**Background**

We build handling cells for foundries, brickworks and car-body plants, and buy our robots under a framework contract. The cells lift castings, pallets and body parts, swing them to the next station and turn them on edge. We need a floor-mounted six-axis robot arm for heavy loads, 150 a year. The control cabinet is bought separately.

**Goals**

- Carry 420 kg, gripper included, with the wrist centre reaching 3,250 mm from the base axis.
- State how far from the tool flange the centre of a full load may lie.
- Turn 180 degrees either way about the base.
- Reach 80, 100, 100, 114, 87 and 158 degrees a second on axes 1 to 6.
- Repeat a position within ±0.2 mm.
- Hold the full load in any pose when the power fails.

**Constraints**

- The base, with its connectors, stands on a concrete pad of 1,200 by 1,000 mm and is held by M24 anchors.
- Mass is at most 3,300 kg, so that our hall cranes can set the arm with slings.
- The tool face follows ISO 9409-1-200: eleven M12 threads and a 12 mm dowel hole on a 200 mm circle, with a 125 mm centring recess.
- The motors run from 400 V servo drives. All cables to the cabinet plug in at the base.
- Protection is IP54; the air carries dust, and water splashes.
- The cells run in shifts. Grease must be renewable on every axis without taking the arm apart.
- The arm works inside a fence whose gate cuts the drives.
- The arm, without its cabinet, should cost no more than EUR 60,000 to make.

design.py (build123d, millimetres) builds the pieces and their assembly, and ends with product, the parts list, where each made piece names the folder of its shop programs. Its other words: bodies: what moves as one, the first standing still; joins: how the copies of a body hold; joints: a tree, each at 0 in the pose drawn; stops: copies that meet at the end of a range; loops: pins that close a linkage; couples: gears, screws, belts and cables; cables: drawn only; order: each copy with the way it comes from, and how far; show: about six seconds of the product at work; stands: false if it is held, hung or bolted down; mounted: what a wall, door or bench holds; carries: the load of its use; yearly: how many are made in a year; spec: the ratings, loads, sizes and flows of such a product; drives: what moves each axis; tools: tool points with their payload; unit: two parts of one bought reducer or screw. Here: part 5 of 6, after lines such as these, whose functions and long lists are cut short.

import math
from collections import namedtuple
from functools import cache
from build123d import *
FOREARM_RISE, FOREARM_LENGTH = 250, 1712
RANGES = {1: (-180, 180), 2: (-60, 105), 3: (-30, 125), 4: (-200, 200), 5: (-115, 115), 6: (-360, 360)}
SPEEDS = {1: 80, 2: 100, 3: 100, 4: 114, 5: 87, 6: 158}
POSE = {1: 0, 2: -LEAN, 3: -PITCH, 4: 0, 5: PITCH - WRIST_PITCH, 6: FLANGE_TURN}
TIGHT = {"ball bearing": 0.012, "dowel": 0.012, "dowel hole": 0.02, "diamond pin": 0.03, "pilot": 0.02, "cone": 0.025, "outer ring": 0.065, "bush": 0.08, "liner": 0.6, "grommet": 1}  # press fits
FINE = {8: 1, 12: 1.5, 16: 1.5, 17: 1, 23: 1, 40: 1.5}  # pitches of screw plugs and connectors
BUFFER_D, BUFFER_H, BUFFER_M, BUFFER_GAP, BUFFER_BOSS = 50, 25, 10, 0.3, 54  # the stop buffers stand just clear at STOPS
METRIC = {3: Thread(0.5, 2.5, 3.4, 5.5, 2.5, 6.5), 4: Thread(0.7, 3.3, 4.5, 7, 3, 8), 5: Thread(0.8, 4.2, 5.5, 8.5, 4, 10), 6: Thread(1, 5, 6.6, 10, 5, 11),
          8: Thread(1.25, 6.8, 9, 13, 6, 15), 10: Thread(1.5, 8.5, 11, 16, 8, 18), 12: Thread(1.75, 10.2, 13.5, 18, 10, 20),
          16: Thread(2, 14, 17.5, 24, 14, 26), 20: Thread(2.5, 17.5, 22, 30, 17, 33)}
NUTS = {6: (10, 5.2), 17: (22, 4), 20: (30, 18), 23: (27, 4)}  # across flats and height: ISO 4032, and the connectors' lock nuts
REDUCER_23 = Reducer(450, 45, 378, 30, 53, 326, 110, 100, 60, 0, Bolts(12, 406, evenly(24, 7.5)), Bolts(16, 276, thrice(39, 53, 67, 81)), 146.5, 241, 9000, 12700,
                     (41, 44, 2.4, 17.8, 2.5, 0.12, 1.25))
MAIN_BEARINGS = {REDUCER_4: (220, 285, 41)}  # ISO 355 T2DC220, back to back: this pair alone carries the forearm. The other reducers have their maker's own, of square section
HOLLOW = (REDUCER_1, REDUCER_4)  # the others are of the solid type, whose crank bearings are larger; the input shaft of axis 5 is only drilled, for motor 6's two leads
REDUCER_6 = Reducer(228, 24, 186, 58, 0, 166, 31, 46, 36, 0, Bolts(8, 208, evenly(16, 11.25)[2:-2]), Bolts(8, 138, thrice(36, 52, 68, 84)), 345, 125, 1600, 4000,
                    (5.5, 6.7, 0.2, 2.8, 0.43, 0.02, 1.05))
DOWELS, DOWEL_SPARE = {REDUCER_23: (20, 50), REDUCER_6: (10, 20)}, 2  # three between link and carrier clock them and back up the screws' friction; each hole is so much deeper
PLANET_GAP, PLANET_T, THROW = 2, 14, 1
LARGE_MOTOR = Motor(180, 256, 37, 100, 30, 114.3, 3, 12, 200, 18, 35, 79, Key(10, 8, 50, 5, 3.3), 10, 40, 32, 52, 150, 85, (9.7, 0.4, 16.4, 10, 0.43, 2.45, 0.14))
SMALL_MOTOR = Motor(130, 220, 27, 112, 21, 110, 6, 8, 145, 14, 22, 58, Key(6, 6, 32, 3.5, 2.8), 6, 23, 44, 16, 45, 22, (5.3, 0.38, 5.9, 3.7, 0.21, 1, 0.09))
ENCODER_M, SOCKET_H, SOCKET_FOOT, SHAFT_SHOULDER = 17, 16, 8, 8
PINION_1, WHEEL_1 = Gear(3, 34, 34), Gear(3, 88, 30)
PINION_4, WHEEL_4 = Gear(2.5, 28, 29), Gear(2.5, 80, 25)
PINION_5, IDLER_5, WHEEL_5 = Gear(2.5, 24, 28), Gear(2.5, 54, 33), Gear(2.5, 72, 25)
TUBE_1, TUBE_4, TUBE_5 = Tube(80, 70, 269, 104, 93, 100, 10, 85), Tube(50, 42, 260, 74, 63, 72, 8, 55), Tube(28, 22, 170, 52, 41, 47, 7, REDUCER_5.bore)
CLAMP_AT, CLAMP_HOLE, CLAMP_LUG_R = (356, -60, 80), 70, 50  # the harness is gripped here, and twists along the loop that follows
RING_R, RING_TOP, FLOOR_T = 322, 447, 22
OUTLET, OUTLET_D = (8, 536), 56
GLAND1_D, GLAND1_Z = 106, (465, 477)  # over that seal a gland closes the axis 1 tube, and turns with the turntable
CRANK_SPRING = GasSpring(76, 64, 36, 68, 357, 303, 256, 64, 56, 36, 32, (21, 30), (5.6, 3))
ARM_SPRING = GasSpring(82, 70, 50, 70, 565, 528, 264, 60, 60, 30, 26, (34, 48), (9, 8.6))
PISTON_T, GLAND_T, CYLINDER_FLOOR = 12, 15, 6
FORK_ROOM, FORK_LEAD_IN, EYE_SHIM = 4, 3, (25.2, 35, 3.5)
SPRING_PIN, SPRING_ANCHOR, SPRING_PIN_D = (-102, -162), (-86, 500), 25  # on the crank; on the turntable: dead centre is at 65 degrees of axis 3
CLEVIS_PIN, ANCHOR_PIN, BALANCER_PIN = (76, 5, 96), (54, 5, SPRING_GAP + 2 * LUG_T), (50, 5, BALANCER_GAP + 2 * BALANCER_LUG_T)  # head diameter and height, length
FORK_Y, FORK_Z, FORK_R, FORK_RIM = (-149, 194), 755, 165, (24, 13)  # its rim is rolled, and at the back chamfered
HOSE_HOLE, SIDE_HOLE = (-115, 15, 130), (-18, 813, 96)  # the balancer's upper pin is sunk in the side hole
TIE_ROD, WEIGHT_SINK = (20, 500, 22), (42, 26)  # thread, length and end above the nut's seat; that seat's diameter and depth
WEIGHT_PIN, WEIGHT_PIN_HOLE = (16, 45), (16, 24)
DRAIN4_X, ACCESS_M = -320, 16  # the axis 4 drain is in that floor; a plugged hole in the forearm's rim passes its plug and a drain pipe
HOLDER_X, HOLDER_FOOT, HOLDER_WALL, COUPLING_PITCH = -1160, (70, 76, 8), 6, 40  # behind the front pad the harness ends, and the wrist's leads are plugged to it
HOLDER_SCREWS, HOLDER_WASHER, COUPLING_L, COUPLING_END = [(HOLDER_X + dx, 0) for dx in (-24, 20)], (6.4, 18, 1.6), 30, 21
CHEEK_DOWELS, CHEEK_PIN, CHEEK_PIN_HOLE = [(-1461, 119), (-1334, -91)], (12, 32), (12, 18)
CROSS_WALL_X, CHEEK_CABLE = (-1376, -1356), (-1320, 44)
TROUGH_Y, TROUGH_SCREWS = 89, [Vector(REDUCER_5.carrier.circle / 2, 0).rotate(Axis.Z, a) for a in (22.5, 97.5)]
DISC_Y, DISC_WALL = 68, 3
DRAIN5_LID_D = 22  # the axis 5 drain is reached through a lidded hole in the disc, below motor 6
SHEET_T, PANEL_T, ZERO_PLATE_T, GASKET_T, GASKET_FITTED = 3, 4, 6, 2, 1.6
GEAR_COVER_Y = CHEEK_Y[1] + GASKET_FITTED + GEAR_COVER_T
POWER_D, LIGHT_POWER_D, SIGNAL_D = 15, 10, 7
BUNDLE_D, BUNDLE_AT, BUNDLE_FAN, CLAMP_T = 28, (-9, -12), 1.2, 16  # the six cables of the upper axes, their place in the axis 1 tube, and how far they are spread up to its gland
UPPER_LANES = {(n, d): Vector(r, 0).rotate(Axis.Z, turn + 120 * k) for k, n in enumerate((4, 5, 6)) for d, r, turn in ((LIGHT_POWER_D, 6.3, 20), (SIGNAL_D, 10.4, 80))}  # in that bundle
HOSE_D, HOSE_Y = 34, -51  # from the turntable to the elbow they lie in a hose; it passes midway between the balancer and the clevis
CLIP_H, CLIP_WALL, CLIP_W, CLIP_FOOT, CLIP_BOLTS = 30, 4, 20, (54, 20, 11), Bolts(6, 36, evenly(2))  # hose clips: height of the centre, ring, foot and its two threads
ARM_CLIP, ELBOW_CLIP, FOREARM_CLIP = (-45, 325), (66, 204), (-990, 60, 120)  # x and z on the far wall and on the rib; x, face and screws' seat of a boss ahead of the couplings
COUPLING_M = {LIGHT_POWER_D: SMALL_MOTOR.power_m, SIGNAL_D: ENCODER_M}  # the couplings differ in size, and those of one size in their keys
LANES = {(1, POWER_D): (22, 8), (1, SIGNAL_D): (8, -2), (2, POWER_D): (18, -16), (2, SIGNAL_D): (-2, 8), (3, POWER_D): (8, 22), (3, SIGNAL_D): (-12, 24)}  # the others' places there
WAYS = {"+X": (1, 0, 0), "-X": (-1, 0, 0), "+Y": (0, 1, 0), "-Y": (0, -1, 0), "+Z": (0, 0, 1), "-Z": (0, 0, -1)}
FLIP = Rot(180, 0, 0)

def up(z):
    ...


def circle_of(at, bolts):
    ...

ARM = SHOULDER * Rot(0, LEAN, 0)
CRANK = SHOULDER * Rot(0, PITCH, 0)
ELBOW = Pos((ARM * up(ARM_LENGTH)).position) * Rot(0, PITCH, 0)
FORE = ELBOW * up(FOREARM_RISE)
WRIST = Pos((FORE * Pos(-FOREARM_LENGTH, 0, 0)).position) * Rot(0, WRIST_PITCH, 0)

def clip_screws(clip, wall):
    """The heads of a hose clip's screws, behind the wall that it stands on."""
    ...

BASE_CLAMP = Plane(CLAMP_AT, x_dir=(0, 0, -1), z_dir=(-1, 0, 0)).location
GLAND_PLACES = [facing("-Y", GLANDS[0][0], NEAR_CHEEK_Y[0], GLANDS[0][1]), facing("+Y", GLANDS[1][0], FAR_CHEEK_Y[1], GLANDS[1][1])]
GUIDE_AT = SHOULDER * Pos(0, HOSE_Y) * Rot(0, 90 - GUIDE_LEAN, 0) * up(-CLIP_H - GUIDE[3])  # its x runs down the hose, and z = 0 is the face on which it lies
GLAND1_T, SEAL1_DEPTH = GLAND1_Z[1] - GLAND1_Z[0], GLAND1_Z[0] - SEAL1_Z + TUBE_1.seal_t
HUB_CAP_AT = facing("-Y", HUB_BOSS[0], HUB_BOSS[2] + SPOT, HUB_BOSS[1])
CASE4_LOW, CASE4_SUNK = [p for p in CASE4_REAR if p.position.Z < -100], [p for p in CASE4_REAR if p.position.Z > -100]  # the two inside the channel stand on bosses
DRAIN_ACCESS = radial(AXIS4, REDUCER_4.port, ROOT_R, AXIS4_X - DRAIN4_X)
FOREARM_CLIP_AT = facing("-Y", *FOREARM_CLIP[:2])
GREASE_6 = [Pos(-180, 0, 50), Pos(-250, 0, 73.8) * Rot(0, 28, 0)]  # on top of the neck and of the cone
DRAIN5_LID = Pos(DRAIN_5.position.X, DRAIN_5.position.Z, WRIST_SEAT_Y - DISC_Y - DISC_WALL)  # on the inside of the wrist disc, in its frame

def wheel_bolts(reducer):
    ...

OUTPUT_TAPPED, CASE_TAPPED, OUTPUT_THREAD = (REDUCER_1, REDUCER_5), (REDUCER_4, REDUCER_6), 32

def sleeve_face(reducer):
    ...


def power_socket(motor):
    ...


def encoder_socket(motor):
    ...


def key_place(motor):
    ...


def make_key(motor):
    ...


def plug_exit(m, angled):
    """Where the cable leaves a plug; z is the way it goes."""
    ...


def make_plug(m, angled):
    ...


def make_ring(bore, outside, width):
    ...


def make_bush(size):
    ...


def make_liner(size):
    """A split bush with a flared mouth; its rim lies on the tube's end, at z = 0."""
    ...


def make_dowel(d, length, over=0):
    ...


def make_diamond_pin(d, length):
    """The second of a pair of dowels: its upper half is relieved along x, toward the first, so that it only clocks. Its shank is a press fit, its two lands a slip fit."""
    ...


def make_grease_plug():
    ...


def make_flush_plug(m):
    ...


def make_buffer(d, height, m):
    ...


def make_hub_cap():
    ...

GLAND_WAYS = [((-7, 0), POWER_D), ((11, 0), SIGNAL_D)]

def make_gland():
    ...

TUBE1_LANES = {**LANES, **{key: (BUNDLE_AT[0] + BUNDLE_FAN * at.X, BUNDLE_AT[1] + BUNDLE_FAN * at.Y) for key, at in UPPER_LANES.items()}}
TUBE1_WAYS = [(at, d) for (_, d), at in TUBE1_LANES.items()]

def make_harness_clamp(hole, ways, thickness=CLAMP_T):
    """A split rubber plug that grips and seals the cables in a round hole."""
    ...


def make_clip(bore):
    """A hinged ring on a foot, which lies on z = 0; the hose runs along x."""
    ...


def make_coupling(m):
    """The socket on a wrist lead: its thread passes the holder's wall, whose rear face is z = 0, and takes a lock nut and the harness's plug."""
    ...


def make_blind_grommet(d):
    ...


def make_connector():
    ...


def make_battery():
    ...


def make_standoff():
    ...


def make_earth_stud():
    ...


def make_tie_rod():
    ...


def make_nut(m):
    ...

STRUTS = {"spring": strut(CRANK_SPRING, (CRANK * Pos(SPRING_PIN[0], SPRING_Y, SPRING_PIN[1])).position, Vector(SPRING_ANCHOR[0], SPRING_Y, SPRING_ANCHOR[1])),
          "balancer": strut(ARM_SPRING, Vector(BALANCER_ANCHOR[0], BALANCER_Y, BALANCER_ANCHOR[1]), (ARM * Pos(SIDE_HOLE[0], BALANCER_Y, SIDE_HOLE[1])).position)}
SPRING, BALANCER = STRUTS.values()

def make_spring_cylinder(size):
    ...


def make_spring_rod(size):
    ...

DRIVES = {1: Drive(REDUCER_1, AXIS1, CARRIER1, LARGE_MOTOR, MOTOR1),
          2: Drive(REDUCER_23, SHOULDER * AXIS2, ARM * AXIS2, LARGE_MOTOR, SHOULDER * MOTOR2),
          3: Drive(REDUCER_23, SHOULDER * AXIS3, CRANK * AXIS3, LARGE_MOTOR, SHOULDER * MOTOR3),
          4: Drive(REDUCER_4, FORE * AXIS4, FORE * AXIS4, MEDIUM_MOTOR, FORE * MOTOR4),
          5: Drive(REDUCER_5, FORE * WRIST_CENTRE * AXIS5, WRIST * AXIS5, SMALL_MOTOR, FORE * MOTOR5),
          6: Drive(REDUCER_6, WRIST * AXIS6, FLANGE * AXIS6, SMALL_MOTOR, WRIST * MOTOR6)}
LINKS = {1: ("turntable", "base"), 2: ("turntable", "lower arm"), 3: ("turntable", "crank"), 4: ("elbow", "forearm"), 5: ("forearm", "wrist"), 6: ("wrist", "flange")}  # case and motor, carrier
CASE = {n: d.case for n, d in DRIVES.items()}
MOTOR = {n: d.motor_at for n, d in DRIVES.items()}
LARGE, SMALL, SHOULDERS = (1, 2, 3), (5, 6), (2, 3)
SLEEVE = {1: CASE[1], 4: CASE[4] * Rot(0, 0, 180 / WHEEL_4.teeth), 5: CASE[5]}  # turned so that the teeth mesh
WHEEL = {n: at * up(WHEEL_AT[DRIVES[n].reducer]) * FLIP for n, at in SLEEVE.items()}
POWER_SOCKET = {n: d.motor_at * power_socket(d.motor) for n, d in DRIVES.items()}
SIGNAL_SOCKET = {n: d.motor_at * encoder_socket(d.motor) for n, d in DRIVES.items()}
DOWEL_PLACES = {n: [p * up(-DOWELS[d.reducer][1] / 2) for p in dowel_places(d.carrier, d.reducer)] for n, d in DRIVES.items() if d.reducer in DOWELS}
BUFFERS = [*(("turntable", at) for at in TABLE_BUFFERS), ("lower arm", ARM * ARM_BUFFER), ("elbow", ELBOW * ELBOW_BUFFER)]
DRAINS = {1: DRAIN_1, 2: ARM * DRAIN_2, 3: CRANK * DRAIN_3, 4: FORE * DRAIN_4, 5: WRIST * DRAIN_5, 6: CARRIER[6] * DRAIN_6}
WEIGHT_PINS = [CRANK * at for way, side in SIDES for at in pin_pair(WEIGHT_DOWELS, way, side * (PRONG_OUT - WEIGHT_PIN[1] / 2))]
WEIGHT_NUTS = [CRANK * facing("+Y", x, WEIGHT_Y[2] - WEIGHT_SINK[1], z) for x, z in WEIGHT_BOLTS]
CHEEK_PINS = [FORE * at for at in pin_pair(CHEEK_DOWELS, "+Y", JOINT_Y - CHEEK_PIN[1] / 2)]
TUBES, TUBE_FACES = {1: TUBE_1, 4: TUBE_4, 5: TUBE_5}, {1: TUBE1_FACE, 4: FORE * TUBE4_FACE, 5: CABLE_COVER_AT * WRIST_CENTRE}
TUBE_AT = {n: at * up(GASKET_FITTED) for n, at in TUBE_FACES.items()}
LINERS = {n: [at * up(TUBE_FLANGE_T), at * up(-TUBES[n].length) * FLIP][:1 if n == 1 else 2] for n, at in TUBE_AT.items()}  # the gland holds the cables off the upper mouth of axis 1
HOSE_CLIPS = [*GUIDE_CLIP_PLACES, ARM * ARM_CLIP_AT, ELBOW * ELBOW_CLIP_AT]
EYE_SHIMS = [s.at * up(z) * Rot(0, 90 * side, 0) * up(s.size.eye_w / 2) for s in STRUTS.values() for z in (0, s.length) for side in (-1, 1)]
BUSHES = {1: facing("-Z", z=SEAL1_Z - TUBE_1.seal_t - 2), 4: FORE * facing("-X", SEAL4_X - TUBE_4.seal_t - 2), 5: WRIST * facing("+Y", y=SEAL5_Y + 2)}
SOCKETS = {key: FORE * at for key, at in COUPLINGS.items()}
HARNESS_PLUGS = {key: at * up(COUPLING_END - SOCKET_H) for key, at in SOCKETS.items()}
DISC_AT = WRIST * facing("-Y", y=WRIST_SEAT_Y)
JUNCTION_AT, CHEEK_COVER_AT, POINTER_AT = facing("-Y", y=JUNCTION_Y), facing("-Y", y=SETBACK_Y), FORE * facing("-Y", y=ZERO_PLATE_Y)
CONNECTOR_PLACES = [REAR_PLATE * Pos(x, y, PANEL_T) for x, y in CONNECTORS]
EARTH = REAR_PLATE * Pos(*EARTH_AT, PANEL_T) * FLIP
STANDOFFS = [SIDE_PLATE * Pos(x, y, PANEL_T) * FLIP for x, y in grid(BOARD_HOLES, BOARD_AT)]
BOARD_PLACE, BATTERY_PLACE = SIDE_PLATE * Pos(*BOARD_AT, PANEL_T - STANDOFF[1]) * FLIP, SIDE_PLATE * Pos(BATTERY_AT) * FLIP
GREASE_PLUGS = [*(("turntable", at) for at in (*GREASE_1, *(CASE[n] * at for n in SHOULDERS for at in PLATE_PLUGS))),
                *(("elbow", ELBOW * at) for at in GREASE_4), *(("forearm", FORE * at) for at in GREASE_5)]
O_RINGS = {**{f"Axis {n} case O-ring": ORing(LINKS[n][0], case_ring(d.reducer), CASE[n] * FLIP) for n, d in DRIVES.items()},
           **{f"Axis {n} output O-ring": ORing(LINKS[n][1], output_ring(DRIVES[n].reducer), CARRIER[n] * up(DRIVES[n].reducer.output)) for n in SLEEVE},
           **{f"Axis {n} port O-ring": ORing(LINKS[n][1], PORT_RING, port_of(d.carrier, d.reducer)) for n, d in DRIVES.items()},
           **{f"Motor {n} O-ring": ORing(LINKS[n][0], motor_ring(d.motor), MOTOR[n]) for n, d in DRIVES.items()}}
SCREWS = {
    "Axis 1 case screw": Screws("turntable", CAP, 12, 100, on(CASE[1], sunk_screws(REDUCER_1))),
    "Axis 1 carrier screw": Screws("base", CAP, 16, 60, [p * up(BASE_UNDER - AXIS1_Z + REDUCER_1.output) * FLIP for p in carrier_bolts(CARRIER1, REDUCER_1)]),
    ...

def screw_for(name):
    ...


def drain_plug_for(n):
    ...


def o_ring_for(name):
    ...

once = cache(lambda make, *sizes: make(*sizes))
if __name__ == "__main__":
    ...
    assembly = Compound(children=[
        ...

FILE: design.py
        BUSHES[4] * make_bush(TUBE_4),  # Axis 4 bush-1
        BUSHES[5] * make_bush(TUBE_5),  # Axis 5 bush-1
        *[at * once(make_liner, TUBE_1) for at in LINERS[1]],  # Axis 1 liner
        *[at * once(make_liner, TUBE_4) for at in LINERS[4]],  # Axis 4 liner
        *[at * once(make_liner, TUBE_5) for at in LINERS[5]],  # Axis 5 liner
        SPRING.at * make_spring_cylinder(CRANK_SPRING),  # Gas spring cylinder-1
        SPRING.at * up(SPRING.length) * make_spring_rod(CRANK_SPRING),  # Gas spring rod-1
        BALANCER.at * make_spring_cylinder(ARM_SPRING),  # Balancer cylinder-1
        BALANCER.at * up(BALANCER.length) * make_spring_rod(ARM_SPRING),  # Balancer rod-1
        *[at * once(make_ring, *EYE_SHIM) for at in EYE_SHIMS],  # Eye shim
        *[MOTOR[n] * key_place(DRIVES[n].motor) * once(make_key, LARGE_MOTOR) for n in (*LARGE, 4)],  # Large key
        *[MOTOR[n] * key_place(SMALL_MOTOR) * once(make_key, SMALL_MOTOR) for n in SMALL],  # Small key
        *[POWER_SOCKET[n] * once(make_plug, LARGE_MOTOR.power_m, False) for n in LARGE],  # Large power plug
        POWER_SOCKET[5] * make_plug(SMALL_MOTOR.power_m, False),  # Small power plug-1
        *[POWER_SOCKET[n] * once(make_plug, SMALL_MOTOR.power_m, True) for n in (4, 6)],  # Angled power plug
        *[SIGNAL_SOCKET[n] * once(make_plug, ENCODER_M, False) for n in (*LARGE, 5)],  # Encoder plug
        *[SIGNAL_SOCKET[n] * once(make_plug, ENCODER_M, True) for n in (4, 6)],  # Angled encoder plug
        SOCKETS[5, LIGHT_POWER_D] * once(make_coupling, COUPLING_M[LIGHT_POWER_D]),  # Motor 5 power socket-1
        SOCKETS[5, SIGNAL_D] * once(make_coupling, COUPLING_M[SIGNAL_D]),  # Motor 5 encoder socket-1
        SOCKETS[6, LIGHT_POWER_D] * once(make_coupling, COUPLING_M[LIGHT_POWER_D]),  # Motor 6 power socket-1
        SOCKETS[6, SIGNAL_D] * once(make_coupling, COUPLING_M[SIGNAL_D]),  # Motor 6 encoder socket-1
        *[SOCKETS[n, LIGHT_POWER_D] * once(make_nut, COUPLING_M[LIGHT_POWER_D]) for n in SMALL],  # Power socket nut
        *[SOCKETS[n, SIGNAL_D] * once(make_nut, COUPLING_M[SIGNAL_D]) for n in SMALL],  # Socket nut
        HARNESS_PLUGS[5, LIGHT_POWER_D] * once(make_plug, COUPLING_M[LIGHT_POWER_D], False),  # Harness power plug 5-1
        HARNESS_PLUGS[5, SIGNAL_D] * once(make_plug, COUPLING_M[SIGNAL_D], False),  # Harness encoder plug 5-1
        HARNESS_PLUGS[6, LIGHT_POWER_D] * once(make_plug, COUPLING_M[LIGHT_POWER_D], False),  # Harness power plug 6-1
        HARNESS_PLUGS[6, SIGNAL_D] * once(make_plug, COUPLING_M[SIGNAL_D], False),  # Harness encoder plug 6-1
        *[at * once(make_connector) for at in CONNECTOR_PLACES],  # Base connector
        EARTH * make_earth_stud(),  # Earth stud-1
        EARTH * up(PANEL_T) * make_nut(6),  # Earth nut-1
        *[at * up(TIE_ROD[2]) * once(make_tie_rod) for at in WEIGHT_NUTS],  # Counterweight tie rod
        *[at * once(make_nut, TIE_ROD[0]) for at in WEIGHT_NUTS],  # Counterweight nut
        BATTERY_PLACE * make_battery(),  # Backup battery-1
        *[at * once(make_standoff) for at in STANDOFFS],  # Standoff
        *[at * once(make_gland) for at in GLAND_PLACES],  # Cable grommet
        JUNCTION_AT * Pos(OUTLET) * make_blind_grommet(OUTLET_D),  # Blind grommet-1
        DISC_AT * DRAIN5_LID * make_blind_grommet(DRAIN5_LID_D),  # Drain lid-1
        *[at * once(make_buffer, BUFFER_D, BUFFER_H, BUFFER_M) for _, at in BUFFERS],  # Stop buffer
        drain_plug_for(1),  # Axis 1 drain plug-1
        drain_plug_for(2),  # Axis 2 drain plug-1
        drain_plug_for(3),  # Axis 3 drain plug-1
        drain_plug_for(4),  # Axis 4 drain plug-1
        FORE * DRAIN_ACCESS * make_flush_plug(ACCESS_M),  # Drain access plug-1
        drain_plug_for(5),  # Axis 5 drain plug-1
        drain_plug_for(6),  # Axis 6 drain plug-1
        CRANK * HUB_CAP_AT * make_hub_cap(),  # Hub cap-1
        BASE_CLAMP * make_harness_clamp(CLAMP_HOLE, TUBE1_WAYS),  # Base harness clamp-1
        up(GLAND1_Z[0]) * make_harness_clamp(GLAND1_D, TUBE1_WAYS, GLAND1_T),  # Axis 1 gland-1
        *[at * once(make_clip, HOSE_D) for at in HOSE_CLIPS],  # Hose clip
        FORE * FOREARM_CLIP_AT * make_clip(BUNDLE_D),  # Forearm cable clip-1
        ARM * Pos(*HOSE_HOLE[:2], FORK_Z - CLAMP_T - 2) * make_harness_clamp(HOSE_HOLE[2], [((0, 0), HOSE_D)]),  # Arm harness clamp-1
        *[WRIST * at * once(make_flush_plug, 12) for at in GREASE_6],  # Flush grease plug
        *[at * once(make_dowel, *DOWELS[REDUCER_23], TIGHT["dowel"]) for n in SHOULDERS for at in DOWEL_PLACES[n]],  # Shoulder dowel
        *[at * once(make_dowel, *DOWELS[REDUCER_6], TIGHT["dowel"]) for at in DOWEL_PLACES[6]],  # Flange dowel
        o_ring_for("Axis 1 case O-ring"),  # Axis 1 case O-ring-1
        o_ring_for("Axis 2 case O-ring"),  # Axis 2 case O-ring-1
        o_ring_for("Axis 3 case O-ring"),  # Axis 3 case O-ring-1
        o_ring_for("Axis 4 case O-ring"),  # Axis 4 case O-ring-1
        o_ring_for("Axis 5 case O-ring"),  # Axis 5 case O-ring-1
        o_ring_for("Axis 6 case O-ring"),  # Axis 6 case O-ring-1
        o_ring_for("Axis 1 output O-ring"),  # Axis 1 output O-ring-1
        o_ring_for("Axis 4 output O-ring"),  # Axis 4 output O-ring-1
        o_ring_for("Axis 5 output O-ring"),  # Axis 5 output O-ring-1
        o_ring_for("Axis 1 port O-ring"),  # Axis 1 port O-ring-1
        o_ring_for("Axis 2 port O-ring"),  # Axis 2 port O-ring-1
        o_ring_for("Axis 3 port O-ring"),  # Axis 3 port O-ring-1
        o_ring_for("Axis 4 port O-ring"),  # Axis 4 port O-ring-1
        o_ring_for("Axis 5 port O-ring"),  # Axis 5 port O-ring-1
        o_ring_for("Axis 6 port O-ring"),  # Axis 6 port O-ring-1
        o_ring_for("Motor 1 O-ring"),  # Motor 1 O-ring-1
        o_ring_for("Motor 2 O-ring"),  # Motor 2 O-ring-1
        o_ring_for("Motor 3 O-ring"),  # Motor 3 O-ring-1
        o_ring_for("Motor 4 O-ring"),  # Motor 4 O-ring-1
        o_ring_for("Motor 5 O-ring"),  # Motor 5 O-ring-1
        o_ring_for("Motor 6 O-ring"),  # Motor 6 O-ring-1
        *[at * once(make_grease_plug) for _, at in GREASE_PLUGS],  # Grease plug
        *[at * once(make_dowel, *WEIGHT_PIN) for at in WEIGHT_PINS[::2]],  # Counterweight dowel
        *[at * once(make_diamond_pin, *WEIGHT_PIN) for at in WEIGHT_PINS[1::2]],  # Counterweight diamond pin
        CHEEK_PINS[0] * make_dowel(*CHEEK_PIN),  # Cheek dowel-1
        CHEEK_PINS[1] * make_diamond_pin(*CHEEK_PIN),  # Cheek diamond pin-1
        *[at * screw_for("Axis 1 case screw") for at in SCREWS["Axis 1 case screw"].places],  # Axis 1 case screw
        *[at * screw_for("Axis 1 carrier screw") for at in SCREWS["Axis 1 carrier screw"].places],  # Axis 1 carrier screw
        *[at * screw_for("Axis 1 wheel screw") for at in SCREWS["Axis 1 wheel screw"].places],  # Axis 1 wheel screw
        *[at * screw_for("Axis 2 case screw") for at in SCREWS["Axis 2 case screw"].places],  # Axis 2 case screw
        *[at * screw_for("Axis 3 case screw") for at in SCREWS["Axis 3 case screw"].places],  # Axis 3 case screw

        *[at * screw_for("Axis 2 carrier screw") for at in SCREWS["Axis 2 carrier screw"].places],  # Axis 2 carrier screw
        *[at * screw_for("Axis 3 carrier screw") for at in SCREWS["Axis 3 carrier screw"].places],  # Axis 3 carrier screw
        *[at * screw_for("Axis 2 dome screw") for at in SCREWS["Axis 2 dome screw"].places],  # Axis 2 dome screw
        *[at * screw_for("Axis 3 dome screw") for at in SCREWS["Axis 3 dome screw"].places],  # Axis 3 dome screw
        *[at * screw_for("Axis 4 case screw") for at in SCREWS["Axis 4 case screw"].places],  # Axis 4 case screw
        *[at * screw_for("Axis 4 low screw") for at in SCREWS["Axis 4 low screw"].places],  # Axis 4 low screw
        *[at * screw_for("Axis 4 carrier screw") for at in SCREWS["Axis 4 carrier screw"].places],  # Axis 4 carrier screw
        *[at * screw_for("Axis 4 wheel screw") for at in SCREWS["Axis 4 wheel screw"].places],  # Axis 4 wheel screw
        *[at * screw_for("Axis 5 case screw") for at in SCREWS["Axis 5 case screw"].places],  # Axis 5 case screw
        *[at * screw_for("Axis 5 carrier screw") for at in SCREWS["Axis 5 carrier screw"].places],  # Axis 5 carrier screw
        *[at * screw_for("Axis 5 wheel screw") for at in SCREWS["Axis 5 wheel screw"].places],  # Axis 5 wheel screw
        *[at * screw_for("Axis 6 case screw") for at in SCREWS["Axis 6 case screw"].places],  # Axis 6 case screw
        *[at * screw_for("Axis 6 carrier screw") for at in SCREWS["Axis 6 carrier screw"].places],  # Axis 6 carrier screw
        *[at * screw_for("Motor 1 screw") for at in SCREWS["Motor 1 screw"].places],  # Motor 1 screw
        *[at * screw_for("Motor 2 screw") for at in SCREWS["Motor 2 screw"].places],  # Motor 2 screw
        *[at * screw_for("Motor 3 screw") for at in SCREWS["Motor 3 screw"].places],  # Motor 3 screw
        *[at * screw_for("Motor 4 screw") for at in SCREWS["Motor 4 screw"].places],  # Motor 4 screw
        *[at * screw_for("Motor 5 screw") for at in SCREWS["Motor 5 screw"].places],  # Motor 5 screw
        *[at * screw_for("Motor 6 screw") for at in SCREWS["Motor 6 screw"].places],  # Motor 6 screw
        *[at * screw_for("Motor 1 end screw") for at in SCREWS["Motor 1 end screw"].places],  # Motor 1 end screw
        *[at * screw_for("Motor 2 end screw") for at in SCREWS["Motor 2 end screw"].places],  # Motor 2 end screw
        *[at * screw_for("Motor 3 end screw") for at in SCREWS["Motor 3 end screw"].places],  # Motor 3 end screw
        *[at * screw_for("Motor 4 end screw") for at in SCREWS["Motor 4 end screw"].places],  # Motor 4 end screw
        *[at * screw_for("Motor 5 end screw") for at in SCREWS["Motor 5 end screw"].places],  # Motor 5 end screw
        *[at * screw_for("Motor 6 end screw") for at in SCREWS["Motor 6 end screw"].places],  # Motor 6 end screw
        *[at * screw_for("Elbow axle screw") for at in SCREWS["Elbow axle screw"].places],  # Elbow axle screw
        *[at * screw_for("Crank axle screw") for at in SCREWS["Crank axle screw"].places],  # Crank axle screw
        *[at * screw_for("Tail axle screw") for at in SCREWS["Tail axle screw"].places],  # Tail axle screw
        *[at * screw_for("Root screw") for at in SCREWS["Root screw"].places],  # Root screw
        *[at * screw_for("Ring blanking screw") for at in SCREWS["Ring blanking screw"].places],  # Ring blanking screw
        *[at * screw_for("Cheek screw") for at in SCREWS["Cheek screw"].places],  # Cheek screw
        *[at * screw_for("Idler screw") for at in SCREWS["Idler screw"].places],  # Idler screw
        *[at * screw_for("Gear cover screw") for at in SCREWS["Gear cover screw"].places],  # Gear cover screw
        *[at * screw_for("Axis 1 tube screw") for at in SCREWS["Axis 1 tube screw"].places],  # Axis 1 tube screw
        *[at * screw_for("Axis 4 tube screw") for at in SCREWS["Axis 4 tube screw"].places],  # Axis 4 tube screw
        *[at * screw_for("Axis 5 tube screw") for at in SCREWS["Axis 5 tube screw"].places],  # Axis 5 tube screw
        *[at * screw_for("Clevis pin screw") for at in SCREWS["Clevis pin screw"].places],  # Clevis pin screw
        *[at * screw_for("Anchor pin screw") for at in SCREWS["Anchor pin screw"].places],  # Anchor pin screw
        *[at * screw_for("Balancer foot screw") for at in SCREWS["Balancer foot screw"].places],  # Balancer foot screw
        *[at * screw_for("Balancer head screw") for at in SCREWS["Balancer head screw"].places],  # Balancer head screw
        *[at * screw_for("Floor cover screw") for at in SCREWS["Floor cover screw"].places],  # Floor cover screw
        *[at * screw_for("Holder screw") for at in SCREWS["Holder screw"].places],  # Holder screw
        *[at * screw_for("Guide screw") for at in SCREWS["Guide screw"].places],  # Guide screw
        *[at * screw_for("Guide clip screw") for at in SCREWS["Guide clip screw"].places],  # Guide clip screw
        *[at * screw_for("Arm clip screw") for at in SCREWS["Arm clip screw"].places],  # Arm clip screw
        *[at * screw_for("Elbow clip screw") for at in SCREWS["Elbow clip screw"].places],  # Elbow clip screw
        *[at * screw_for("Forearm clip screw") for at in SCREWS["Forearm clip screw"].places],  # Forearm clip screw
        *[at * screw_for("Earth screw") for at in SCREWS["Earth screw"].places],  # Earth screw
        *[at * screw_for("Cable cover screw") for at in SCREWS["Cable cover screw"].places],  # Cable cover screw
        *[at * screw_for("Disc screw") for at in SCREWS["Disc screw"].places],  # Disc screw
        *[at * screw_for("Pad cover screw") for at in SCREWS["Pad cover screw"].places],  # Pad cover screw
        *[at * screw_for("Pointer screw") for at in SCREWS["Pointer screw"].places],  # Pointer screw
        *[at * screw_for("Turntable cover screw") for at in SCREWS["Turntable cover screw"].places],  # Turntable cover screw
        *[at * screw_for("Connector plate screw") for at in SCREWS["Connector plate screw"].places],  # Connector plate screw
        *[at * screw_for("Battery cover screw") for at in SCREWS["Battery cover screw"].places],  # Battery cover screw
        *[at * screw_for("Connector screw") for at in SCREWS["Connector screw"].places],  # Connector screw
        *[at * screw_for("Battery screw") for at in SCREWS["Battery screw"].places],  # Battery screw
        *[at * screw_for("Board screw") for at in SCREWS["Board screw"].places],  # Board screw
    ])


# ======== The harness. A corner is (body, point); cables run straight between corners and are bent round them. A corner on a joint names both its bodies

def spot(place, z=0):
    return (place * up(z)).position


def axis_of(place):
    return spot(place, 1) - spot(place)


def corners_on(body, frame, *points):
    return [(body, spot(frame * Pos(p))) for p in points]


def lane(corners, offset):
    """The corners of one cable in a bundle; it starts at that offset from the middle line, and keeps its place."""
    out = []
    for (_, before), (body, p), (_, after) in zip(corners, corners[1:], corners[2:]):
        a, b = (p - before).normalized(), (after - p).normalized()
        mitre = offset - a * (offset.dot(b) / (1 + a.dot(b)))
        out.append((body, p + mitre))
        offset = mitre - b * mitre.dot(b)
    return out


def cable(d, corners, finish="black rubber"):
    rounded = lambda v: [round(c, 3) for c in v]
    through = [[corners[0][0], rounded(corners[0][1]), rounded((corners[1][1] - corners[0][1]).normalized())]]
    for (_, before), (body, p), (_, after) in zip(corners, corners[1:], corners[2:]):
        a, b = (p - before).normalized(), (after - p).normalized()
        reach = max(BEND * d * math.tan(math.radians(a.get_angle(b)) / 2), 0.3 * min((p - before).length, (after - p).length, 200) * (a.get_angle(b) < 60))
        first, second, reach = (*body, JOINT_BEND) if isinstance(body, tuple) else (body, body, reach)
        through += [[first, rounded(p - a * reach), rounded(a)], [second, rounded(p + b * reach), rounded(b)]]
    return {"d": d, "finish": finish, "through": [*through, [corners[-1][0], rounded(corners[-1][1]), rounded((corners[-1][1] - corners[-2][1]).normalized())]]}


def from_base(d, x, y):
    """From a base connector through the clamp and round the slack loop to the foot of the axis 1 tube, where the cable lies at (x, y)."""
    socket = spot(CONNECTOR_PLACES[d == SIGNAL_D], -14) - Vector(0, 1.6 * y, 0.45 * x)
    return corners_on("base", Location(), socket, socket - Vector(45, 0, 0)) + lane(BASE_LOOP, Vector(0, -y, -x))


def to_plug(n, d, straight):
    """The last two corners of a motor's cable."""
    place = (SIGNAL_SOCKET[n] * plug_exit(ENCODER_M, n in (4, 6))) if d == SIGNAL_D else (POWER_SOCKET[n] * plug_exit(DRIVES[n].motor.power_m, n in (4, 6)))
    return [(LINKS[n][0], spot(place, straight)), (LINKS[n][0], spot(place))]


def out_of_gland(n, d):
    """The corner over the axis 1 gland."""
    return corners_on("turntable", Location(), (*TUBE1_LANES[n, d], GLAND1_Z[1] + BEND * max(d, LIGHT_POWER_D + 2) + 4))


def lower_cable(n, d, *points):
    """To a motor on the turntable; those of axes 2 and 3 leave by a grommet in the cheek."""
    at = LANES[n, d]
    way = out_of_gland(n, d) + corners_on("turntable", Location(), *points)
    if n in SHOULDERS:
        gland = GLAND_PLACES[n - 2] * Pos(GLAND_WAYS[d == SIGNAL_D][0])
        end = to_plug(n, d, 0)[0][1]
        way += [("turntable", spot(gland, -76)), ("turntable", spot(gland, 40)), ("turntable", Vector(end.X, end.Y, spot(gland).Z + (30 if d == POWER_D else 10)))]
        return cable(d, from_base(d, *at) + way + to_plug(n, d, 0)[1:])
    return cable(d, from_base(d, *at) + way + to_plug(n, d, 3.6 * d))


def through_clip(body, clip, *along):
    return corners_on(body, clip, *((x, 0, CLIP_H) for x in along))


# Free length for the twist: axis 1, 1.4 m from the clamp round the loop and up to the gland, 130 degrees a metre; axis 4, 1.1 m from the elbow's clip to the forearm's, 180;
# axis 5, 0.9 m from the cheek round the coil under the cable cover and through the tube, 130.
# The hose bends about axis 2 between the guide's upper clip and the arm's, 0.44 m apart, and about the elbow between the arm's clamp and the elbow's clip
BEND, JOINT_BEND, TUBE_TURN = 3.3, 104, 520
ON_FLOOR = RING_TOP + 12  # under the crank's tail at its lowest
BASE_LOOP = corners_on("base", up(CLAMP_AT[2]), *((x, CLAMP_AT[1]) for x in (500, 400, 240)), (90, -215), (-125, -215), (-215, -125), (-215, 0), (0, 0), (0, 0, TUBE_TURN))
HOSE = [*corners_on(("turntable", "lower arm"), ARM, (0, HOSE_Y, 0)), *corners_on("lower arm", ARM, (ARM_CLIP[0] / 2, HOSE_Y + 6, 170)), *through_clip("lower arm", HOSE_CLIPS[2], -50, 60),
        *corners_on("lower arm", ARM, (*HOSE_HOLE[:2], 640), (*HOSE_HOLE[:2], 980)), *corners_on(("lower arm", "elbow"), ELBOW, (15, 10, 0)), *through_clip("elbow", HOSE_CLIPS[3], -50)]
BUNDLE = [*corners_on("base", Location(), (*BUNDLE_AT, 0)), *corners_on("turntable", Location(), (*BUNDLE_AT, TUBE_TURN + 4), (-60, HOSE_Y - 12, TUBE_TURN), (-262, HOSE_Y, TUBE_TURN - 16)),
          *through_clip("turntable", HOSE_CLIPS[0], 80), *HOSE, *through_clip("elbow", HOSE_CLIPS[3], 80), *corners_on("elbow", FORE, (-45, 0, 0)),
          *corners_on("forearm", FORE, (-420, 0, 0)), *through_clip("forearm", FORE * FOREARM_CLIP_AT, 60, -32, -100)]
COIL = {LIGHT_POWER_D: (92, (4, 170)), SIGNAL_D: (80, (5.5, 335))}  # an axis 6 lead's radius under the cable cover, and its place in the tube: radius and angle


def upper_cable(n, d):
    """One of six in the bundle that climbs the lower arm: to motor 4, or to a plug in the forearm."""
    way = lane(BUNDLE, UPPER_LANES[n, d] * BUNDLE_FAN)[:1] + lane(BUNDLE, UPPER_LANES[n, d])[1:]
    if n == 4:
        end = (ELBOW.inverse() * Pos(to_plug(n, d, 0)[0][1])).position
        way = way[:len(HOSE) + 4]
        x, y, _ = (ELBOW.inverse() * Pos(way[-1][1])).position
        way += corners_on("elbow", ELBOW, (x, y, FOREARM_RISE), (end.X, y, end.Z)) + to_plug(n, d, 0)[1:]
    else:
        way += corners_on("forearm", HARNESS_PLUGS[n, d] * plug_exit(COUPLING_M[d], False), (0, 0, 28), (0, 0, 0))
    return cable(d, from_base(d, *TUBE1_LANES[n, d]) + way)


def wrist_lead(n, d):
    """From its socket in the forearm to motor 5, or across axis 5 to motor 6."""
    way = corners_on("forearm", SOCKETS[n, d] * up(-HOLDER_WALL - COUPLING_L), (0, 0, 0), (0, 0, -30))
    if n == 5:
        return cable(d, way + to_plug(n, d, 40))
    (r, (offset, angle)), z, top, disc_y = COIL[d], 7 if d == SIGNAL_D else -7, GEAR_COVER_Y + 33, (TROUGH_Y + DISC_Y) / 2
    in_tube, end = Vector(offset, 0).rotate(Axis.Z, angle), (WRIST.inverse() * Pos(to_plug(n, d, 0)[0][1])).position
    turns = [Vector(r, 0).rotate(Axis.Z, a) for a in (-70, -120, -170, 140, 80)]
    way += corners_on("forearm", FORE, (CHEEK_CABLE[0], 40, z), (CHEEK_CABLE[0], top, z), (160 - FOREARM_LENGTH, top, z - 20), *((p.X - FOREARM_LENGTH, top, p.Y) for p in turns))
    way += corners_on("forearm", WRIST, (in_tube.X, top, in_tube.Y)) + corners_on("wrist", WRIST, (in_tube.X, disc_y, in_tube.Y), (end.X, disc_y, end.Z))
    return cable(d, way + to_plug(n, d, 0)[1:])


# ======== The product

def copies(name, count=1, first=1):
    return [f"{name}-{k}" for k in range(first, first + count)]


def made(name, material, finish):
    return {name: {"folder": name.lower().replace(" ", "_"), "material": material, "finish": finish}}


def bought(name, what, material, finish, grams, threads=()):
    return {name: {"bought": what, "material": material, "finish": finish, "grams": round(grams, None if grams > 1 else 2), **({"threads": list(threads)} if threads else {})}}


def thread(place, d, length, male=False, pitch=None):
    """A thread that starts at the place and runs against its z."""
    return {"male": male, "d": d, "pitch": pitch or METRIC[d].pitch, "from": list(spot(place)), "to": list(spot(place, -length))}


REDUCER_NAMES = {1: "Axis 1 reducer", 2: "Shoulder reducer", 3: "Shoulder reducer", 4: "Axis 4 reducer", 5: "Axis 5 reducer", 6: "Axis 6 reducer"}
MOTOR_NAMES = {1: "Large motor", 2: "Large motor", 3: "Large motor", 4: "Medium motor", 5: "Small motor", 6: "Small motor"}


def reducer_pieces(n):
    name, r = REDUCER_NAMES[n], DRIVES[n].reducer
    kind = "hollow cycloidal reducer" if r in HOLLOW else "solid three-crank cycloidal reducer" + f", input shaft drilled {r.bore}" * bool(r.bore)
    bearings = "taper roller main bearings {} x {} x {}".format(*MAIN_BEARINGS[r]) if r in MAIN_BEARINGS else "roller main bearings"
    what = f"{kind}, {r.rated} N m rated, ratio {r.ratio}, {r.flange_d} across, with seal and {bearings} for {r.tilt} N m of tilt"
    case = [thread(p, r.case.m, r.flange_t) for p in circle_of(up(r.flange_t), r.case) if r in CASE_TAPPED]
    carrier = [thread(p, r.carrier.m, OUTPUT_THREAD) for p in circle_of(up(r.output), r.carrier) if r in OUTPUT_TAPPED]
    sleeve = [thread(p * FLIP, 6, -sleeve_face(r) - r.spigot - 2 * PLANET_GAP - PLANET_T) for p in circle_of(up(sleeve_face(r)), wheel_bolts(r))] if r.bore else []
    parts = [("case", "steel", WHITE if n in (1, 6) else STEEL, case), ("carrier", "steel", STEEL, carrier), ("bearing", "bearing steel 100Cr6", STEEL, ()), ("disc", "bearing steel 100Cr6", STEEL, ()),
             ("crankshaft", "steel", STEEL, ()), ("seal", "rubber NBR", "black rubber", ()), ("input", "steel", STEEL, sleeve)]
    return {k: v for (part, material, finish, threads), kg in zip(parts, r.kg) for k, v in bought(f"{name} {part}", what, material, finish, 1000 * kg, threads).items()}


def motor_pieces(n):
    name, m = MOTOR_NAMES[n], DRIVES[n].motor
    what = f"AC servo motor {m.side} frame, 400 V, {m.rated} N m rated, {m.peak} N m peak, with 24 V spring brake of {m.brake} N m, absolute encoder and thermistor"
    socket = lambda place, d: [thread(place * up(SOCKET_H), d, SOCKET_H, True, FINE[d])]
    parts = [("frame", "aluminium", BLACK, socket(power_socket(m), m.power_m)), ("cap", "aluminium", BLACK, socket(encoder_socket(m), ENCODER_M)), ("stator", "electrical steel and copper", "copper", ()),
             ("rotor", "steel", STEEL, [thread(up(m.shaft_l), m.end_m, 3 * m.end_m)]), ("bearing", "bearing steel 100Cr6", STEEL, ()), ("brake", "steel", "zinc steel", ()), ("encoder", "plastic", "green plastic", ())]
    return {k: v for (part, material, finish, threads), kg in zip(parts, m.kg) for k, v in bought(f"{name} {part}", what, material, finish, 1000 * kg, threads).items()}


def plug_piece(name, use, m, grams):
    return bought(name, f"keyed circular {use} plug M{m}, IP67", "zinc", BLACK, grams, [thread(up(SOCKET_H), m, SOCKET_H - 1, pitch=FINE[m])])


def flush_plug_piece(name, m):
    return bought(name, f"taper plug DIN906 M{m}x{FINE[m]}, steel, hexagon socket {m // 2}, sealant coated", "steel", "zinc steel", m * m / 20, [thread(up(-2), m, 10, True, FINE[m])])


COUPLING_USE = {LIGHT_POWER_D: ("power", "power and brake, 30 A,", 110), SIGNAL_D: ("encoder", "encoder,", 50)}  # and grams
SOCKET_NAMES = {(n, d): f"Motor {n} {COUPLING_USE[d][0]} socket" for n, d in SOCKETS}
HARNESS_PLUG_NAMES = {(n, d): f"Harness {COUPLING_USE[d][0]} plug {n}" for n, d in SOCKETS}
NUT_NAMES = {LIGHT_POWER_D: "Power socket nut", SIGNAL_D: "Socket nut"}
firsts = lambda names: [f"{name}-1" for name in names.values()]
SOCKET_NUTS = [c for name in NUT_NAMES.values() for c in copies(name, len(SMALL))]


def coupling_pieces(n, d):
    """Each of the four plugs fits one socket only."""
    m, (_, use, grams), high = COUPLING_M[d], COUPLING_USE[d], NUTS[COUPLING_M[d]][1]
    coded = f"{use} key at {0 if n == 5 else 80} degrees,"
    return {**plug_piece(HARNESS_PLUG_NAMES[n, d], coded, m, grams),
            **bought(SOCKET_NAMES[n, d], f"keyed circular {coded} panel socket M{m}, IP67", "zinc", BLACK, 0.9 * grams, [thread(up(COUPLING_END), m, COUPLING_END + HOLDER_WALL, True, FINE[m])]),
            **bought(NUT_NAMES[d], f"connector lock nut M{m}x{FINE[m]}", "brass", "nickel", m / 3, [thread(up(high), m, high, pitch=FINE[m])])}


def clip_piece(name, what):
    return bought(name, f"{what}, with two M6 inserts in its foot", "PA6", "black plastic", 30, [thread(p, CLIP_BOLTS.m, CLIP_FOOT[2]) for p in clip_screws(up(0), 0)])


def gas_spring_pieces(name, size):
    what = f"gas spring {size.rod_d}/{size.d}, stroke {size.stroke}, {size.force[0]} to {size.force[1]} kN, with charging valve and two eyes with sealed, maintenance-free spherical plain bearings for {SPRING_PIN_D} mm pins"
    return {k: v for part, kg in zip(("cylinder", "rod"), size.kg) for k, v in bought(f"{name} {part}", what, "steel", BLACK, 1000 * kg).items()}


def part_of(names, n, part, count=1):
    """The copies of one part of drive n's reducer or motor."""
    before = sum(names[k] == names[n] for k in range(1, n))
    return copies(f"{names[n]} {part}", count, before * count + 1)


case_side = lambda n: part_of(REDUCER_NAMES, n, "case") + part_of(REDUCER_NAMES, n, "bearing", 2) + part_of(REDUCER_NAMES, n, "seal")
carrier_side = lambda n: part_of(REDUCER_NAMES, n, "carrier") + part_of(REDUCER_NAMES, n, "disc", 2) + part_of(REDUCER_NAMES, n, "crankshaft", 3)
input_of = lambda n: part_of(REDUCER_NAMES, n, "input")
stator_side = lambda n: [c for part, count in (("frame", 1), ("cap", 1), ("stator", 1), ("bearing", 2), ("brake", 1), ("encoder", 1)) for c in part_of(MOTOR_NAMES, n, part, count)]
rotor_of = lambda n: part_of(MOTOR_NAMES, n, "rotor")
KEYS = dict(zip(DRIVES, copies("Large key", 4) + copies("Small key", 2)))
END_WASHERS = {1: "Large end washer-1", 4: "Large end washer-2", 5: "Small end washer-1"}
PLUGS = {1: ["Large power plug-1", "Encoder plug-1"], 2: ["Large power plug-2", "Encoder plug-2"], 3: ["Large power plug-3", "Encoder plug-3"],
         4: ["Angled power plug-1", "Angled encoder plug-1"], 5: ["Small power plug-1", "Encoder plug-4"], 6: ["Angled power plug-2", "Angled encoder plug-2"]}
on_shaft = lambda n: [f"Axis {n} pinion-1", END_WASHERS[n]] if n in SLEEVE else input_of(n)
on_rod_axles = lambda first: [c for name in ("axle", "shim", "bearing cone", "sealing ring") for c in copies(f"Rod {name}", 2, first)]
WHITE, BLACK, DARK, STEEL, IRON, SHEET, GEAR_STEEL = "#f2f2f0 paint", "#1e1e20 paint", "#3c3d40 paint", "ground steel", "ductile iron", "mild steel S235", "case-hardening steel 16MnCr5"  # the iron is EN-GJS-600-3

BODIES = {
    "base": [],
    "turntable": ["Turntable-1", *copies("Motor plate", 2), *copies("Dome cover", 2), "Anchor pin-1", "Balancer pin-1", "Axis 1 seal-1", "Axis 1 bush-1", "Junction cover-1", "Cheek cover-1", "Blind grommet-1", *copies("Cable grommet", 2),
                  "Axis 1 gland-1", "Hose guide-1", *copies("Hose clip", 2)],
    "lower arm": ["Lower arm-1", "Support bearing outer ring-1", *(c for name in ("axle", "shim", "bearing cone", "sealing ring") for c in copies(f"Elbow {name}", 2)), *copies("Shoulder dowel", 3), "Arm harness clamp-1", "Hose clip-3", "Balancer pin-2"],
    "crank": ["Crank-1", "Near counterweight-1", "Far counterweight-1", *copies("Counterweight dowel", 2), *copies("Counterweight diamond pin", 2), *copies("Counterweight tie rod", 2), *copies("Counterweight nut", 2),
              "Support bearing inner ring-1", *on_rod_axles(1), *copies("Shoulder dowel", 3, 4), "Clevis pin-1", "Hub cap-1"],
    "rod": ["Rod-1", *copies("Rod bearing cup", 4)],
    "elbow": ["Elbow housing-1", *copies("Elbow bearing cup", 2), *copies("Grease disc", 2), *on_rod_axles(3), "Axis 4 seal-1", "Axis 4 bush-1", "Hose clip-4"],
    "forearm": ["Forearm-1", "Adapter ring-1", "Wrist cheek-1", "Cheek dowel-1", "Cheek diamond pin-1", "Axis 4 tube-1", "Axis 5 tube-1", "Idler pin-1", *copies("Idler spacer", 2), *copies("Idler bearing inner ring", 2),
                "Axis 4 gasket-1", "Axis 5 gasket-1", *copies("Axis 4 liner", 2), *copies("Axis 5 liner", 2), "Gear gasket-1", "Gear cover-1", "Cable cover-1", *copies("Pad cover", 2), "Zero pointer-1",
                "Coupling holder-1", *copies("Holder washer", 2), *firsts(SOCKET_NAMES), *SOCKET_NUTS, *firsts(HARNESS_PLUG_NAMES), "Forearm cable clip-1", "Drain access plug-1"],
    "wrist": ["Wrist body-1", "Wrist disc-1", "Drain lid-1", "Axis 5 seal-1", "Axis 5 bush-1", *copies("Flush grease plug", 2)],
    "flange": ["Tool flange-1", *copies("Flange dowel", 3)],
    "idler": ["Idler-1", *copies("Idler bearing outer ring", 2)],
    "spring cylinder": ["Gas spring cylinder-1", *copies("Eye shim", 2)],
    "spring rod": ["Gas spring rod-1", *copies("Eye shim", 2, 3)],
    "balancer cylinder": ["Balancer cylinder-1", *copies("Eye shim", 2, 5)],
    "balancer rod": ["Balancer rod-1", *copies("Eye shim", 2, 7)],
    **{f"rotor {n}": [*rotor_of(n), KEYS[n], *on_shaft(n)] for n in DRIVES},
    **{f"centre gear {n}": [f"Axis {n} wheel-1", *input_of(n)] for n in SLEEVE},
}
for n, (holder, driven) in LINKS.items():
    BODIES[holder] += case_side(n) + stator_side(n) + PLUGS[n]
    BODIES[driven] += carrier_side(n) + [f"Axis {n} drain plug-1"]
for name, row in SCREWS.items():
    BODIES[row.body] += copies(name, len(row.places))
for name, ring in O_RINGS.items():
    BODIES[ring.body].append(f"{name}-1")
for k, (body, _) in enumerate(GREASE_PLUGS, 1):
    BODIES[body].append(f"Grease plug-{k}")
for k, (body, _) in enumerate(BUFFERS, 1):
    BODIES[body].append(f"Stop buffer-{k}")

X, Y, Z = (Vector(WAYS[way]) for way in ("+X", "+Y", "+Z"))
ALONG_ARM, TO_ELBOW, TO_WRIST = axis_of(ARM), -axis_of(CASE[4]), -axis_of(CASE[6])
JOINT_AXES = {1: Z, 2: -Y, 3: -Y, 4: TO_ELBOW, 5: -Y, 6: TO_WRIST}


def hinge(name, carrier, moves, place, axis, **more):
    return {"name": name, "type": "hinge", "on": carrier, "moves": moves, "at": list(spot(place)), "axis": list(axis), **more}


def axis_joint(n, carrier, moves, **more):
    return hinge(f"axis {n}", carrier, moves, CASE[n], JOINT_AXES[n], range=[end - POSE[n] for end in RANGES[n]], **more)


def strut_joints(name, carrier):
    size, at, length = STRUTS[name]
    longest = size.length - GLAND_T + size.rod_length
    return [hinge(f"{name} eye", carrier, f"{name} cylinder", at, -Y),
            {"name": f"{name} stroke", "type": "slide", "on": f"{name} cylinder", "moves": f"{name} rod", "at": list(spot(at, size.length)), "axis": list(axis_of(at)), "range": [longest - size.stroke - length, longest - length]}]


def overall_ratio(n):
    stage = {1: WHEEL_1.teeth / PINION_1.teeth, 4: WHEEL_4.teeth / PINION_4.teeth, 5: WHEEL_5.teeth / PINION_5.teeth}
    return DRIVES[n].reducer.ratio * stage.get(n, 1)


def drive(n):
    """Rated by the motor through its gearing, or by the reducer if that gives less.
    With 420 kg, the weights ask up to 15 kN m of axis 2 and 13 of axis 3. With the wrist in any direction and the load's centre 145 off the flange,
    the two gas springs leave 7.9 and 9.0 at the most, against the rating of 9, and the brakes hold 2.3 times that."""
    d, gain = DRIVES[n], 0.8 * overall_ratio(n)
    return {"joint": f"axis {n}", "by": [*part_of(MOTOR_NAMES, n, "stator"), *rotor_of(n)], "rated": round(min(gain * d.motor.rated, d.reducer.rated), -1),
            "peak": round(min(gain * d.motor.peak, 2.5 * d.reducer.rated), -1), "speed": SPEEDS[n], "brake": True}


def put(what, way=None, travel=0):
    return {"put": [what] if isinstance(what, str) else what, **({"from": list(way), "travel": travel} if way else {})}


def group(name, *steps):
    return {"group": name, "steps": list(steps)}


def screw_in(name, first=0, count=None, way=5):
    row = SCREWS[name]
    return put(copies(name, count or len(row.places) - first, first + 1), axis_of(row.places[first]), row.length + way)


def from_both_sides(name, first=1, travel=150):
    return [put(copies(name, 1, first + k), Y * side, travel) for k, side in enumerate((-1, 1))]


def fit_cups(name, first):
    return from_both_sides(f"{name} bearing cup", first, 45)


def fit_axles(name, first, screws, travel):
    """Each cone is pressed on while its axle stands on its cap, so the rollers take no force."""
    steps = from_both_sides(f"{name} shim", first, travel)
    for k, side in enumerate((-1, 1), first):
        axle = f"{name.lower()} axle {k}"
        steps += [group(axle, put(f"{name} axle-{k}"), put(f"{name} sealing ring-{k}", Y * -side, 45), put(f"{name} bearing cone-{k}", Y * -side, 45)), put(f"@{axle}", Y * side, travel)]
    return steps + screws_both_sides(screws)


def screws_both_sides(name):
    half = len(SCREWS[name].places) // 2
    return [screw_in(name, 0, half), screw_in(name, half)]


def dressed_reducer(n):
    out = axis_of(CASE[n])
    dowels = [put(copies("Shoulder dowel", 3, 3 * SHOULDERS.index(n) + 1), out, 40)] if n in SHOULDERS else []  # under one plate, while the carrier stands on three feet between its planet wheels, so the main bearings take no force
    steps = [put(carrier_side(n) + case_side(n) + (input_of(n) if n in SLEEVE else [])), *dowels, put(f"Axis {n} case O-ring-1", -out, 80), put(f"Axis {n} port O-ring-1", out, 10)]
    return group(f"reducer {n}", *steps, *([put(f"Axis {n} output O-ring-1", out, 10)] if n in SLEEVE else []))


def fit_tube(n):
    out = axis_of(TUBE_AT[n])
    lined = group(f"tube {n}", put(f"Axis {n} tube-1"), *(put(f"Axis {n} liner-{k}", axis_of(at), 20) for k, at in enumerate(LINERS[n], 1)))
    return [put(f"Axis {n} gasket-1", out, 15), lined, put(f"@tube {n}", out, TUBES[n].length + 10), screw_in(f"Axis {n} tube screw")]


def fit_drain(n):
    return put(f"Axis {n} drain plug-1", axis_of(DRAINS[n]), 16)


def fit_buffer(k):
    return put(f"Stop buffer-{k}", axis_of(BUFFERS[k - 1][1]), 16)


def fit_strut(name, first, way, travel):
    """Grease holds the shims on the eyes until the pins are in."""
    shims = [put([f"Eye shim-{first + k}", f"Eye shim-{first + k + 2}"], Y * side, 10) for k, side in enumerate((-1, 1))]
    return [group(name.lower(), put([f"{name} cylinder-1", f"{name} rod-1"]), *shims), put(f"@{name.lower()}", way, travel)]


def fit_balancer_pin(k, end):
    return [put(f"Balancer pin-{k}", -Y, BALANCER_PIN[2] + 5), screw_in(f"Balancer {end} screw")]


def fit_wheel(n):
    return [put(f"Axis {n} wheel-1", axis_of(WHEEL[n]), 60), screw_in(f"Axis {n} wheel screw")]


def fit_motor(n, travel):
    shaft = axis_of(MOTOR[n])
    return [group(f"motor {n}", put(stator_side(n) + rotor_of(n)), put(f"Motor {n} O-ring-1", shaft, 90), put(KEYS[n], axis_of(POWER_SOCKET[n]), 20), *(put(c, shaft, 90) for c in on_shaft(n)), screw_in(f"Motor {n} end screw")),
            put(f"@motor {n}", -shaft, travel), screw_in(f"Motor {n} screw", way=DRIVES[n].motor.length)]


def plug_in(n):
    return put(PLUGS[n], axis_of(POWER_SOCKET[n]), 20)


def grease(*numbers):
    return put([f"Grease plug-{k}" for k in numbers], axis_of(GREASE_PLUGS[numbers[0] - 1][1]), 16)

def fit_shoulder_drive(n):
    out, k = -axis_of(CASE[n]), n - 1
    return [dressed_reducer(n), put(f"@reducer {n}", out, 200), screw_in(f"Axis {n} carrier screw"), put(f"Motor plate-{k}", out, 80), screw_in(f"Axis {n} case screw"), grease(2 * k + 1, 2 * k + 2),
            put(f"Dome cover-{k}", out, 50), screw_in(f"Axis {n} dome screw"), *fit_motor(n, 120), plug_in(n), put(f"Cable grommet-{k}", out, 30)]


# The base stands on trestles until its floor cover is on, and a crane holds each link until its motor brakes it. The gas springs are pinned empty and charged last.
# Motor 6's leads are threaded through the wrist disc, laid in their trough and passed through the reducer before the disc goes on, and the axis 5 tube is slid over them before their sockets are crimped on.
# The made-up harness is drawn in from the base before the covers close, plug by plug, and its split gland, clamps, hose and liners are closed round it
ORDER = [
    put("Base-1"), *fit_tube(1), put("Base harness clamp-1", -X, 30), screw_in("Earth screw"), fit_drain(1),
    group("axis 1 reducer", *dressed_reducer(1)["steps"], *fit_wheel(1)),
    group("turntable", put("Turntable-1"), put("@axis 1 reducer", -Z, 200), screw_in("Axis 1 case screw"), put("Axis 1 bush-1", Z, 40), put("Axis 1 seal-1", Z, 20), grease(1, 2), *map(fit_buffer, (1, 2, 3))),
    put("@turntable", Z, 260), screw_in("Axis 1 carrier screw"), *fit_motor(1, 120), plug_in(1),
    put("Axis 1 gland-1", Z, 20), group("hose guide", put("Hose guide-1"), put(copies("Hose clip", 2), axis_of(GUIDE_AT), 20), screw_in("Guide clip screw")), put("@hose guide", axis_of(GUIDE_AT), 30), screw_in("Guide screw"),
    *fit_strut("Balancer", 5, axis_of(BALANCER.at), 100), *fit_balancer_pin(1, "foot"),
    group("shoulder", put("Lower arm-1"), {"put": ["Hose clip-3"], "path": [list(Y * -70), list(ALONG_ARM * -650)]}, screw_in("Arm clip screw"),
          put("Arm harness clamp-1", ALONG_ARM, 60), fit_drain(2), fit_buffer(4), put(["Support bearing outer ring-1", "Support bearing inner ring-1"], Y, 50),
          group("rod", put("Rod-1"), *fit_cups("Rod", 1), *fit_cups("Rod", 3)),
          group("crank", put("Crank-1"), put("Hub cap-1", -Y, 40), fit_drain(3), put("@rod", ALONG_ARM, 250), *fit_axles("Rod", 1, "Crank axle screw", 85),
                *fit_strut("Gas spring", 1, -Z, 160), put("Clevis pin-1", -Y, CLEVIS_PIN[2] + 5), screw_in("Clevis pin screw")), put("@crank", Y, 400)),
    put("@shoulder", ALONG_ARM, 700), *fit_shoulder_drive(2), *fit_shoulder_drive(3),
    put("Anchor pin-1", -Y, ANCHOR_PIN[2] + 5), screw_in("Anchor pin screw"), *fit_balancer_pin(2, "head"),
    group("elbow", put("Elbow housing-1"), *from_both_sides("Grease disc", 1, 40), *fit_cups("Elbow", 1), put("Axis 4 bush-1", TO_ELBOW, 40), put("Axis 4 seal-1", TO_ELBOW, 20), grease(7, 8), fit_buffer(5)),
    put("@elbow", ALONG_ARM, 400), *fit_axles("Elbow", 1, "Elbow axle screw", 150), *fit_axles("Rod", 3, "Tail axle screw", 85),
    group("axis 6", *dressed_reducer(6)["steps"], group("tool flange", put("Tool flange-1"), put(copies("Flange dowel", 3), TO_WRIST, 20), fit_drain(6)), put("@tool flange", -TO_WRIST, 30), screw_in("Axis 6 carrier screw")),
    group("wrist", put("Wrist body-1"), put("Axis 5 seal-1", Y, 20), fit_drain(5), *(put(f"Flush grease plug-{k}", axis_of(WRIST * at), 16) for k, at in enumerate(GREASE_6, 1)), put("@axis 6", -TO_WRIST, 100), screw_in("Axis 6 case screw")),
    group("idler", put("Idler-1"), put(["Idler bearing outer ring-1", "Idler bearing inner ring-1"], -Y, 20), put("Idler spacer-2", Y, 25),
          put(["Idler bearing outer ring-2", "Idler bearing inner ring-2"], Y, 20), put("Idler pin-1", Y, 50), put("Idler spacer-1", -Y, 15)),
    group("cheek", put("Wrist cheek-1"), grease(9, 10), dressed_reducer(5), put("@reducer 5", -Y, 120), screw_in("Axis 5 case screw"), put("Axis 5 bush-1", -Y, 30), *fit_wheel(5), put("@idler", Y, 60), screw_in("Idler screw"),
          put("@wrist", -Y, 60), screw_in("Axis 5 carrier screw"), put("Wrist disc-1", -Y, 220), screw_in("Disc screw"), put("Drain lid-1", -Y, 15), *fit_motor(6, 200), plug_in(6), *fit_motor(5, 130), plug_in(5)),
    group("ring", put("Adapter ring-1"), *fit_tube(4), fit_drain(4)),
    group("forearm", put("Forearm-1"), {"put": ["Forearm cable clip-1"], "path": [list(Y * -25), list(TO_ELBOW * 750)]}, screw_in("Forearm clip screw"),
          put("@ring", TO_ELBOW, 60), screw_in("Root screw"), put("Drain access plug-1", axis_of(FORE * DRAIN_ACCESS), 16),
          dressed_reducer(4), put("@reducer 4", TO_ELBOW, 254), screw_in("Axis 4 carrier screw"), *fit_wheel(4),
          put(["Cheek dowel-1", "Cheek diamond pin-1"], Y, 20), put("@cheek", Y, 400), screw_in("Cheek screw"), put("Gear gasket-1", Y, 20), put("Gear cover-1", Y, 20), screw_in("Gear cover screw"),
          *fit_tube(5), screw_in("Ring blanking screw"), put("Coupling holder-1", -Y, 240), put(copies("Holder washer", 2), -Y, 20), screw_in("Holder screw"),
          put(firsts(SOCKET_NAMES), -TO_ELBOW, 30), put(SOCKET_NUTS, TO_ELBOW, 25), put(firsts(HARNESS_PLUG_NAMES), TO_ELBOW, 20)),
    put("@forearm", -TO_ELBOW, 200), {"put": copies("Axis 4 case screw", len(CASE4_SUNK)) + copies("Axis 4 low screw", len(CASE4_LOW)), "path": [list(TO_ELBOW * 200), list(axis_of(ELBOW) * 400)]},
    put("Hose clip-4", -Y, 40), screw_in("Elbow clip screw"), *fit_motor(4, 120), plug_in(4),
    *from_both_sides("Counterweight dowel", 1, 25), *from_both_sides("Counterweight diamond pin", 1, 25), put("Near counterweight-1", -Y, 60), put("Far counterweight-1", Y, 60),
    put(copies("Counterweight tie rod", 2), Y, TIE_ROD[1] + 10), put(copies("Counterweight nut", 2), Y, 40),
    put("Cable cover-1", Y, 20), screw_in("Cable cover screw"), put(copies("Pad cover", 2), -Y, 20), screw_in("Pad cover screw"), put("Zero pointer-1", -Y, 20), screw_in("Pointer screw"),
    put(["Junction cover-1", "Cheek cover-1"], -Y, 20), screw_in("Turntable cover screw"), put("Blind grommet-1", -Y, 15),
    group("connector plate", put("Connector plate-1"), put("Earth stud-1", X, 20), put("Earth nut-1", -X, 20), put(copies("Base connector", 2), X, 25), screw_in("Connector screw")),
    put("Rear gasket-1", X, 20), put("@connector plate", X, 30), screw_in("Connector plate screw"),
    group("battery cover", put("Battery cover-1"), put(copies("Standoff", 4), Y, 15), put("Battery board-1", -Y, 15), screw_in("Board screw"), put("Backup battery-1", -Y, 15), screw_in("Battery screw")),
    put("Side gasket-1", Y, 20), put("@battery cover", Y, 40), screw_in("Battery cover screw"),
    put("Floor gasket-1", -Z, 15), put("Floor cover-1", -Z, 15), screw_in("Floor cover screw"),
]

INLETS = [*(at for _, at in GREASE_PLUGS), *(WRIST * at for at in GREASE_6)][::2]  # of each axis, on the motor's side; the plug beside it is a vent, and the old grease leaves by the drain

product = {
    "name": "Heavy-payload six-axis robot arm, 420 kg, 3250 mm to the wrist centre",
    "yearly": 150,
    "pieces": {
        **{k: v for name in ("Base", "Turntable", "Lower arm", "Crank", "Rod", "Elbow housing", "Adapter ring", "Forearm", "Wrist cheek", "Wrist body", "Motor plate") for k, v in made(name, IRON, WHITE).items()},
        **made("Near counterweight", "cast iron", WHITE), **made("Far counterweight", "cast iron", WHITE),
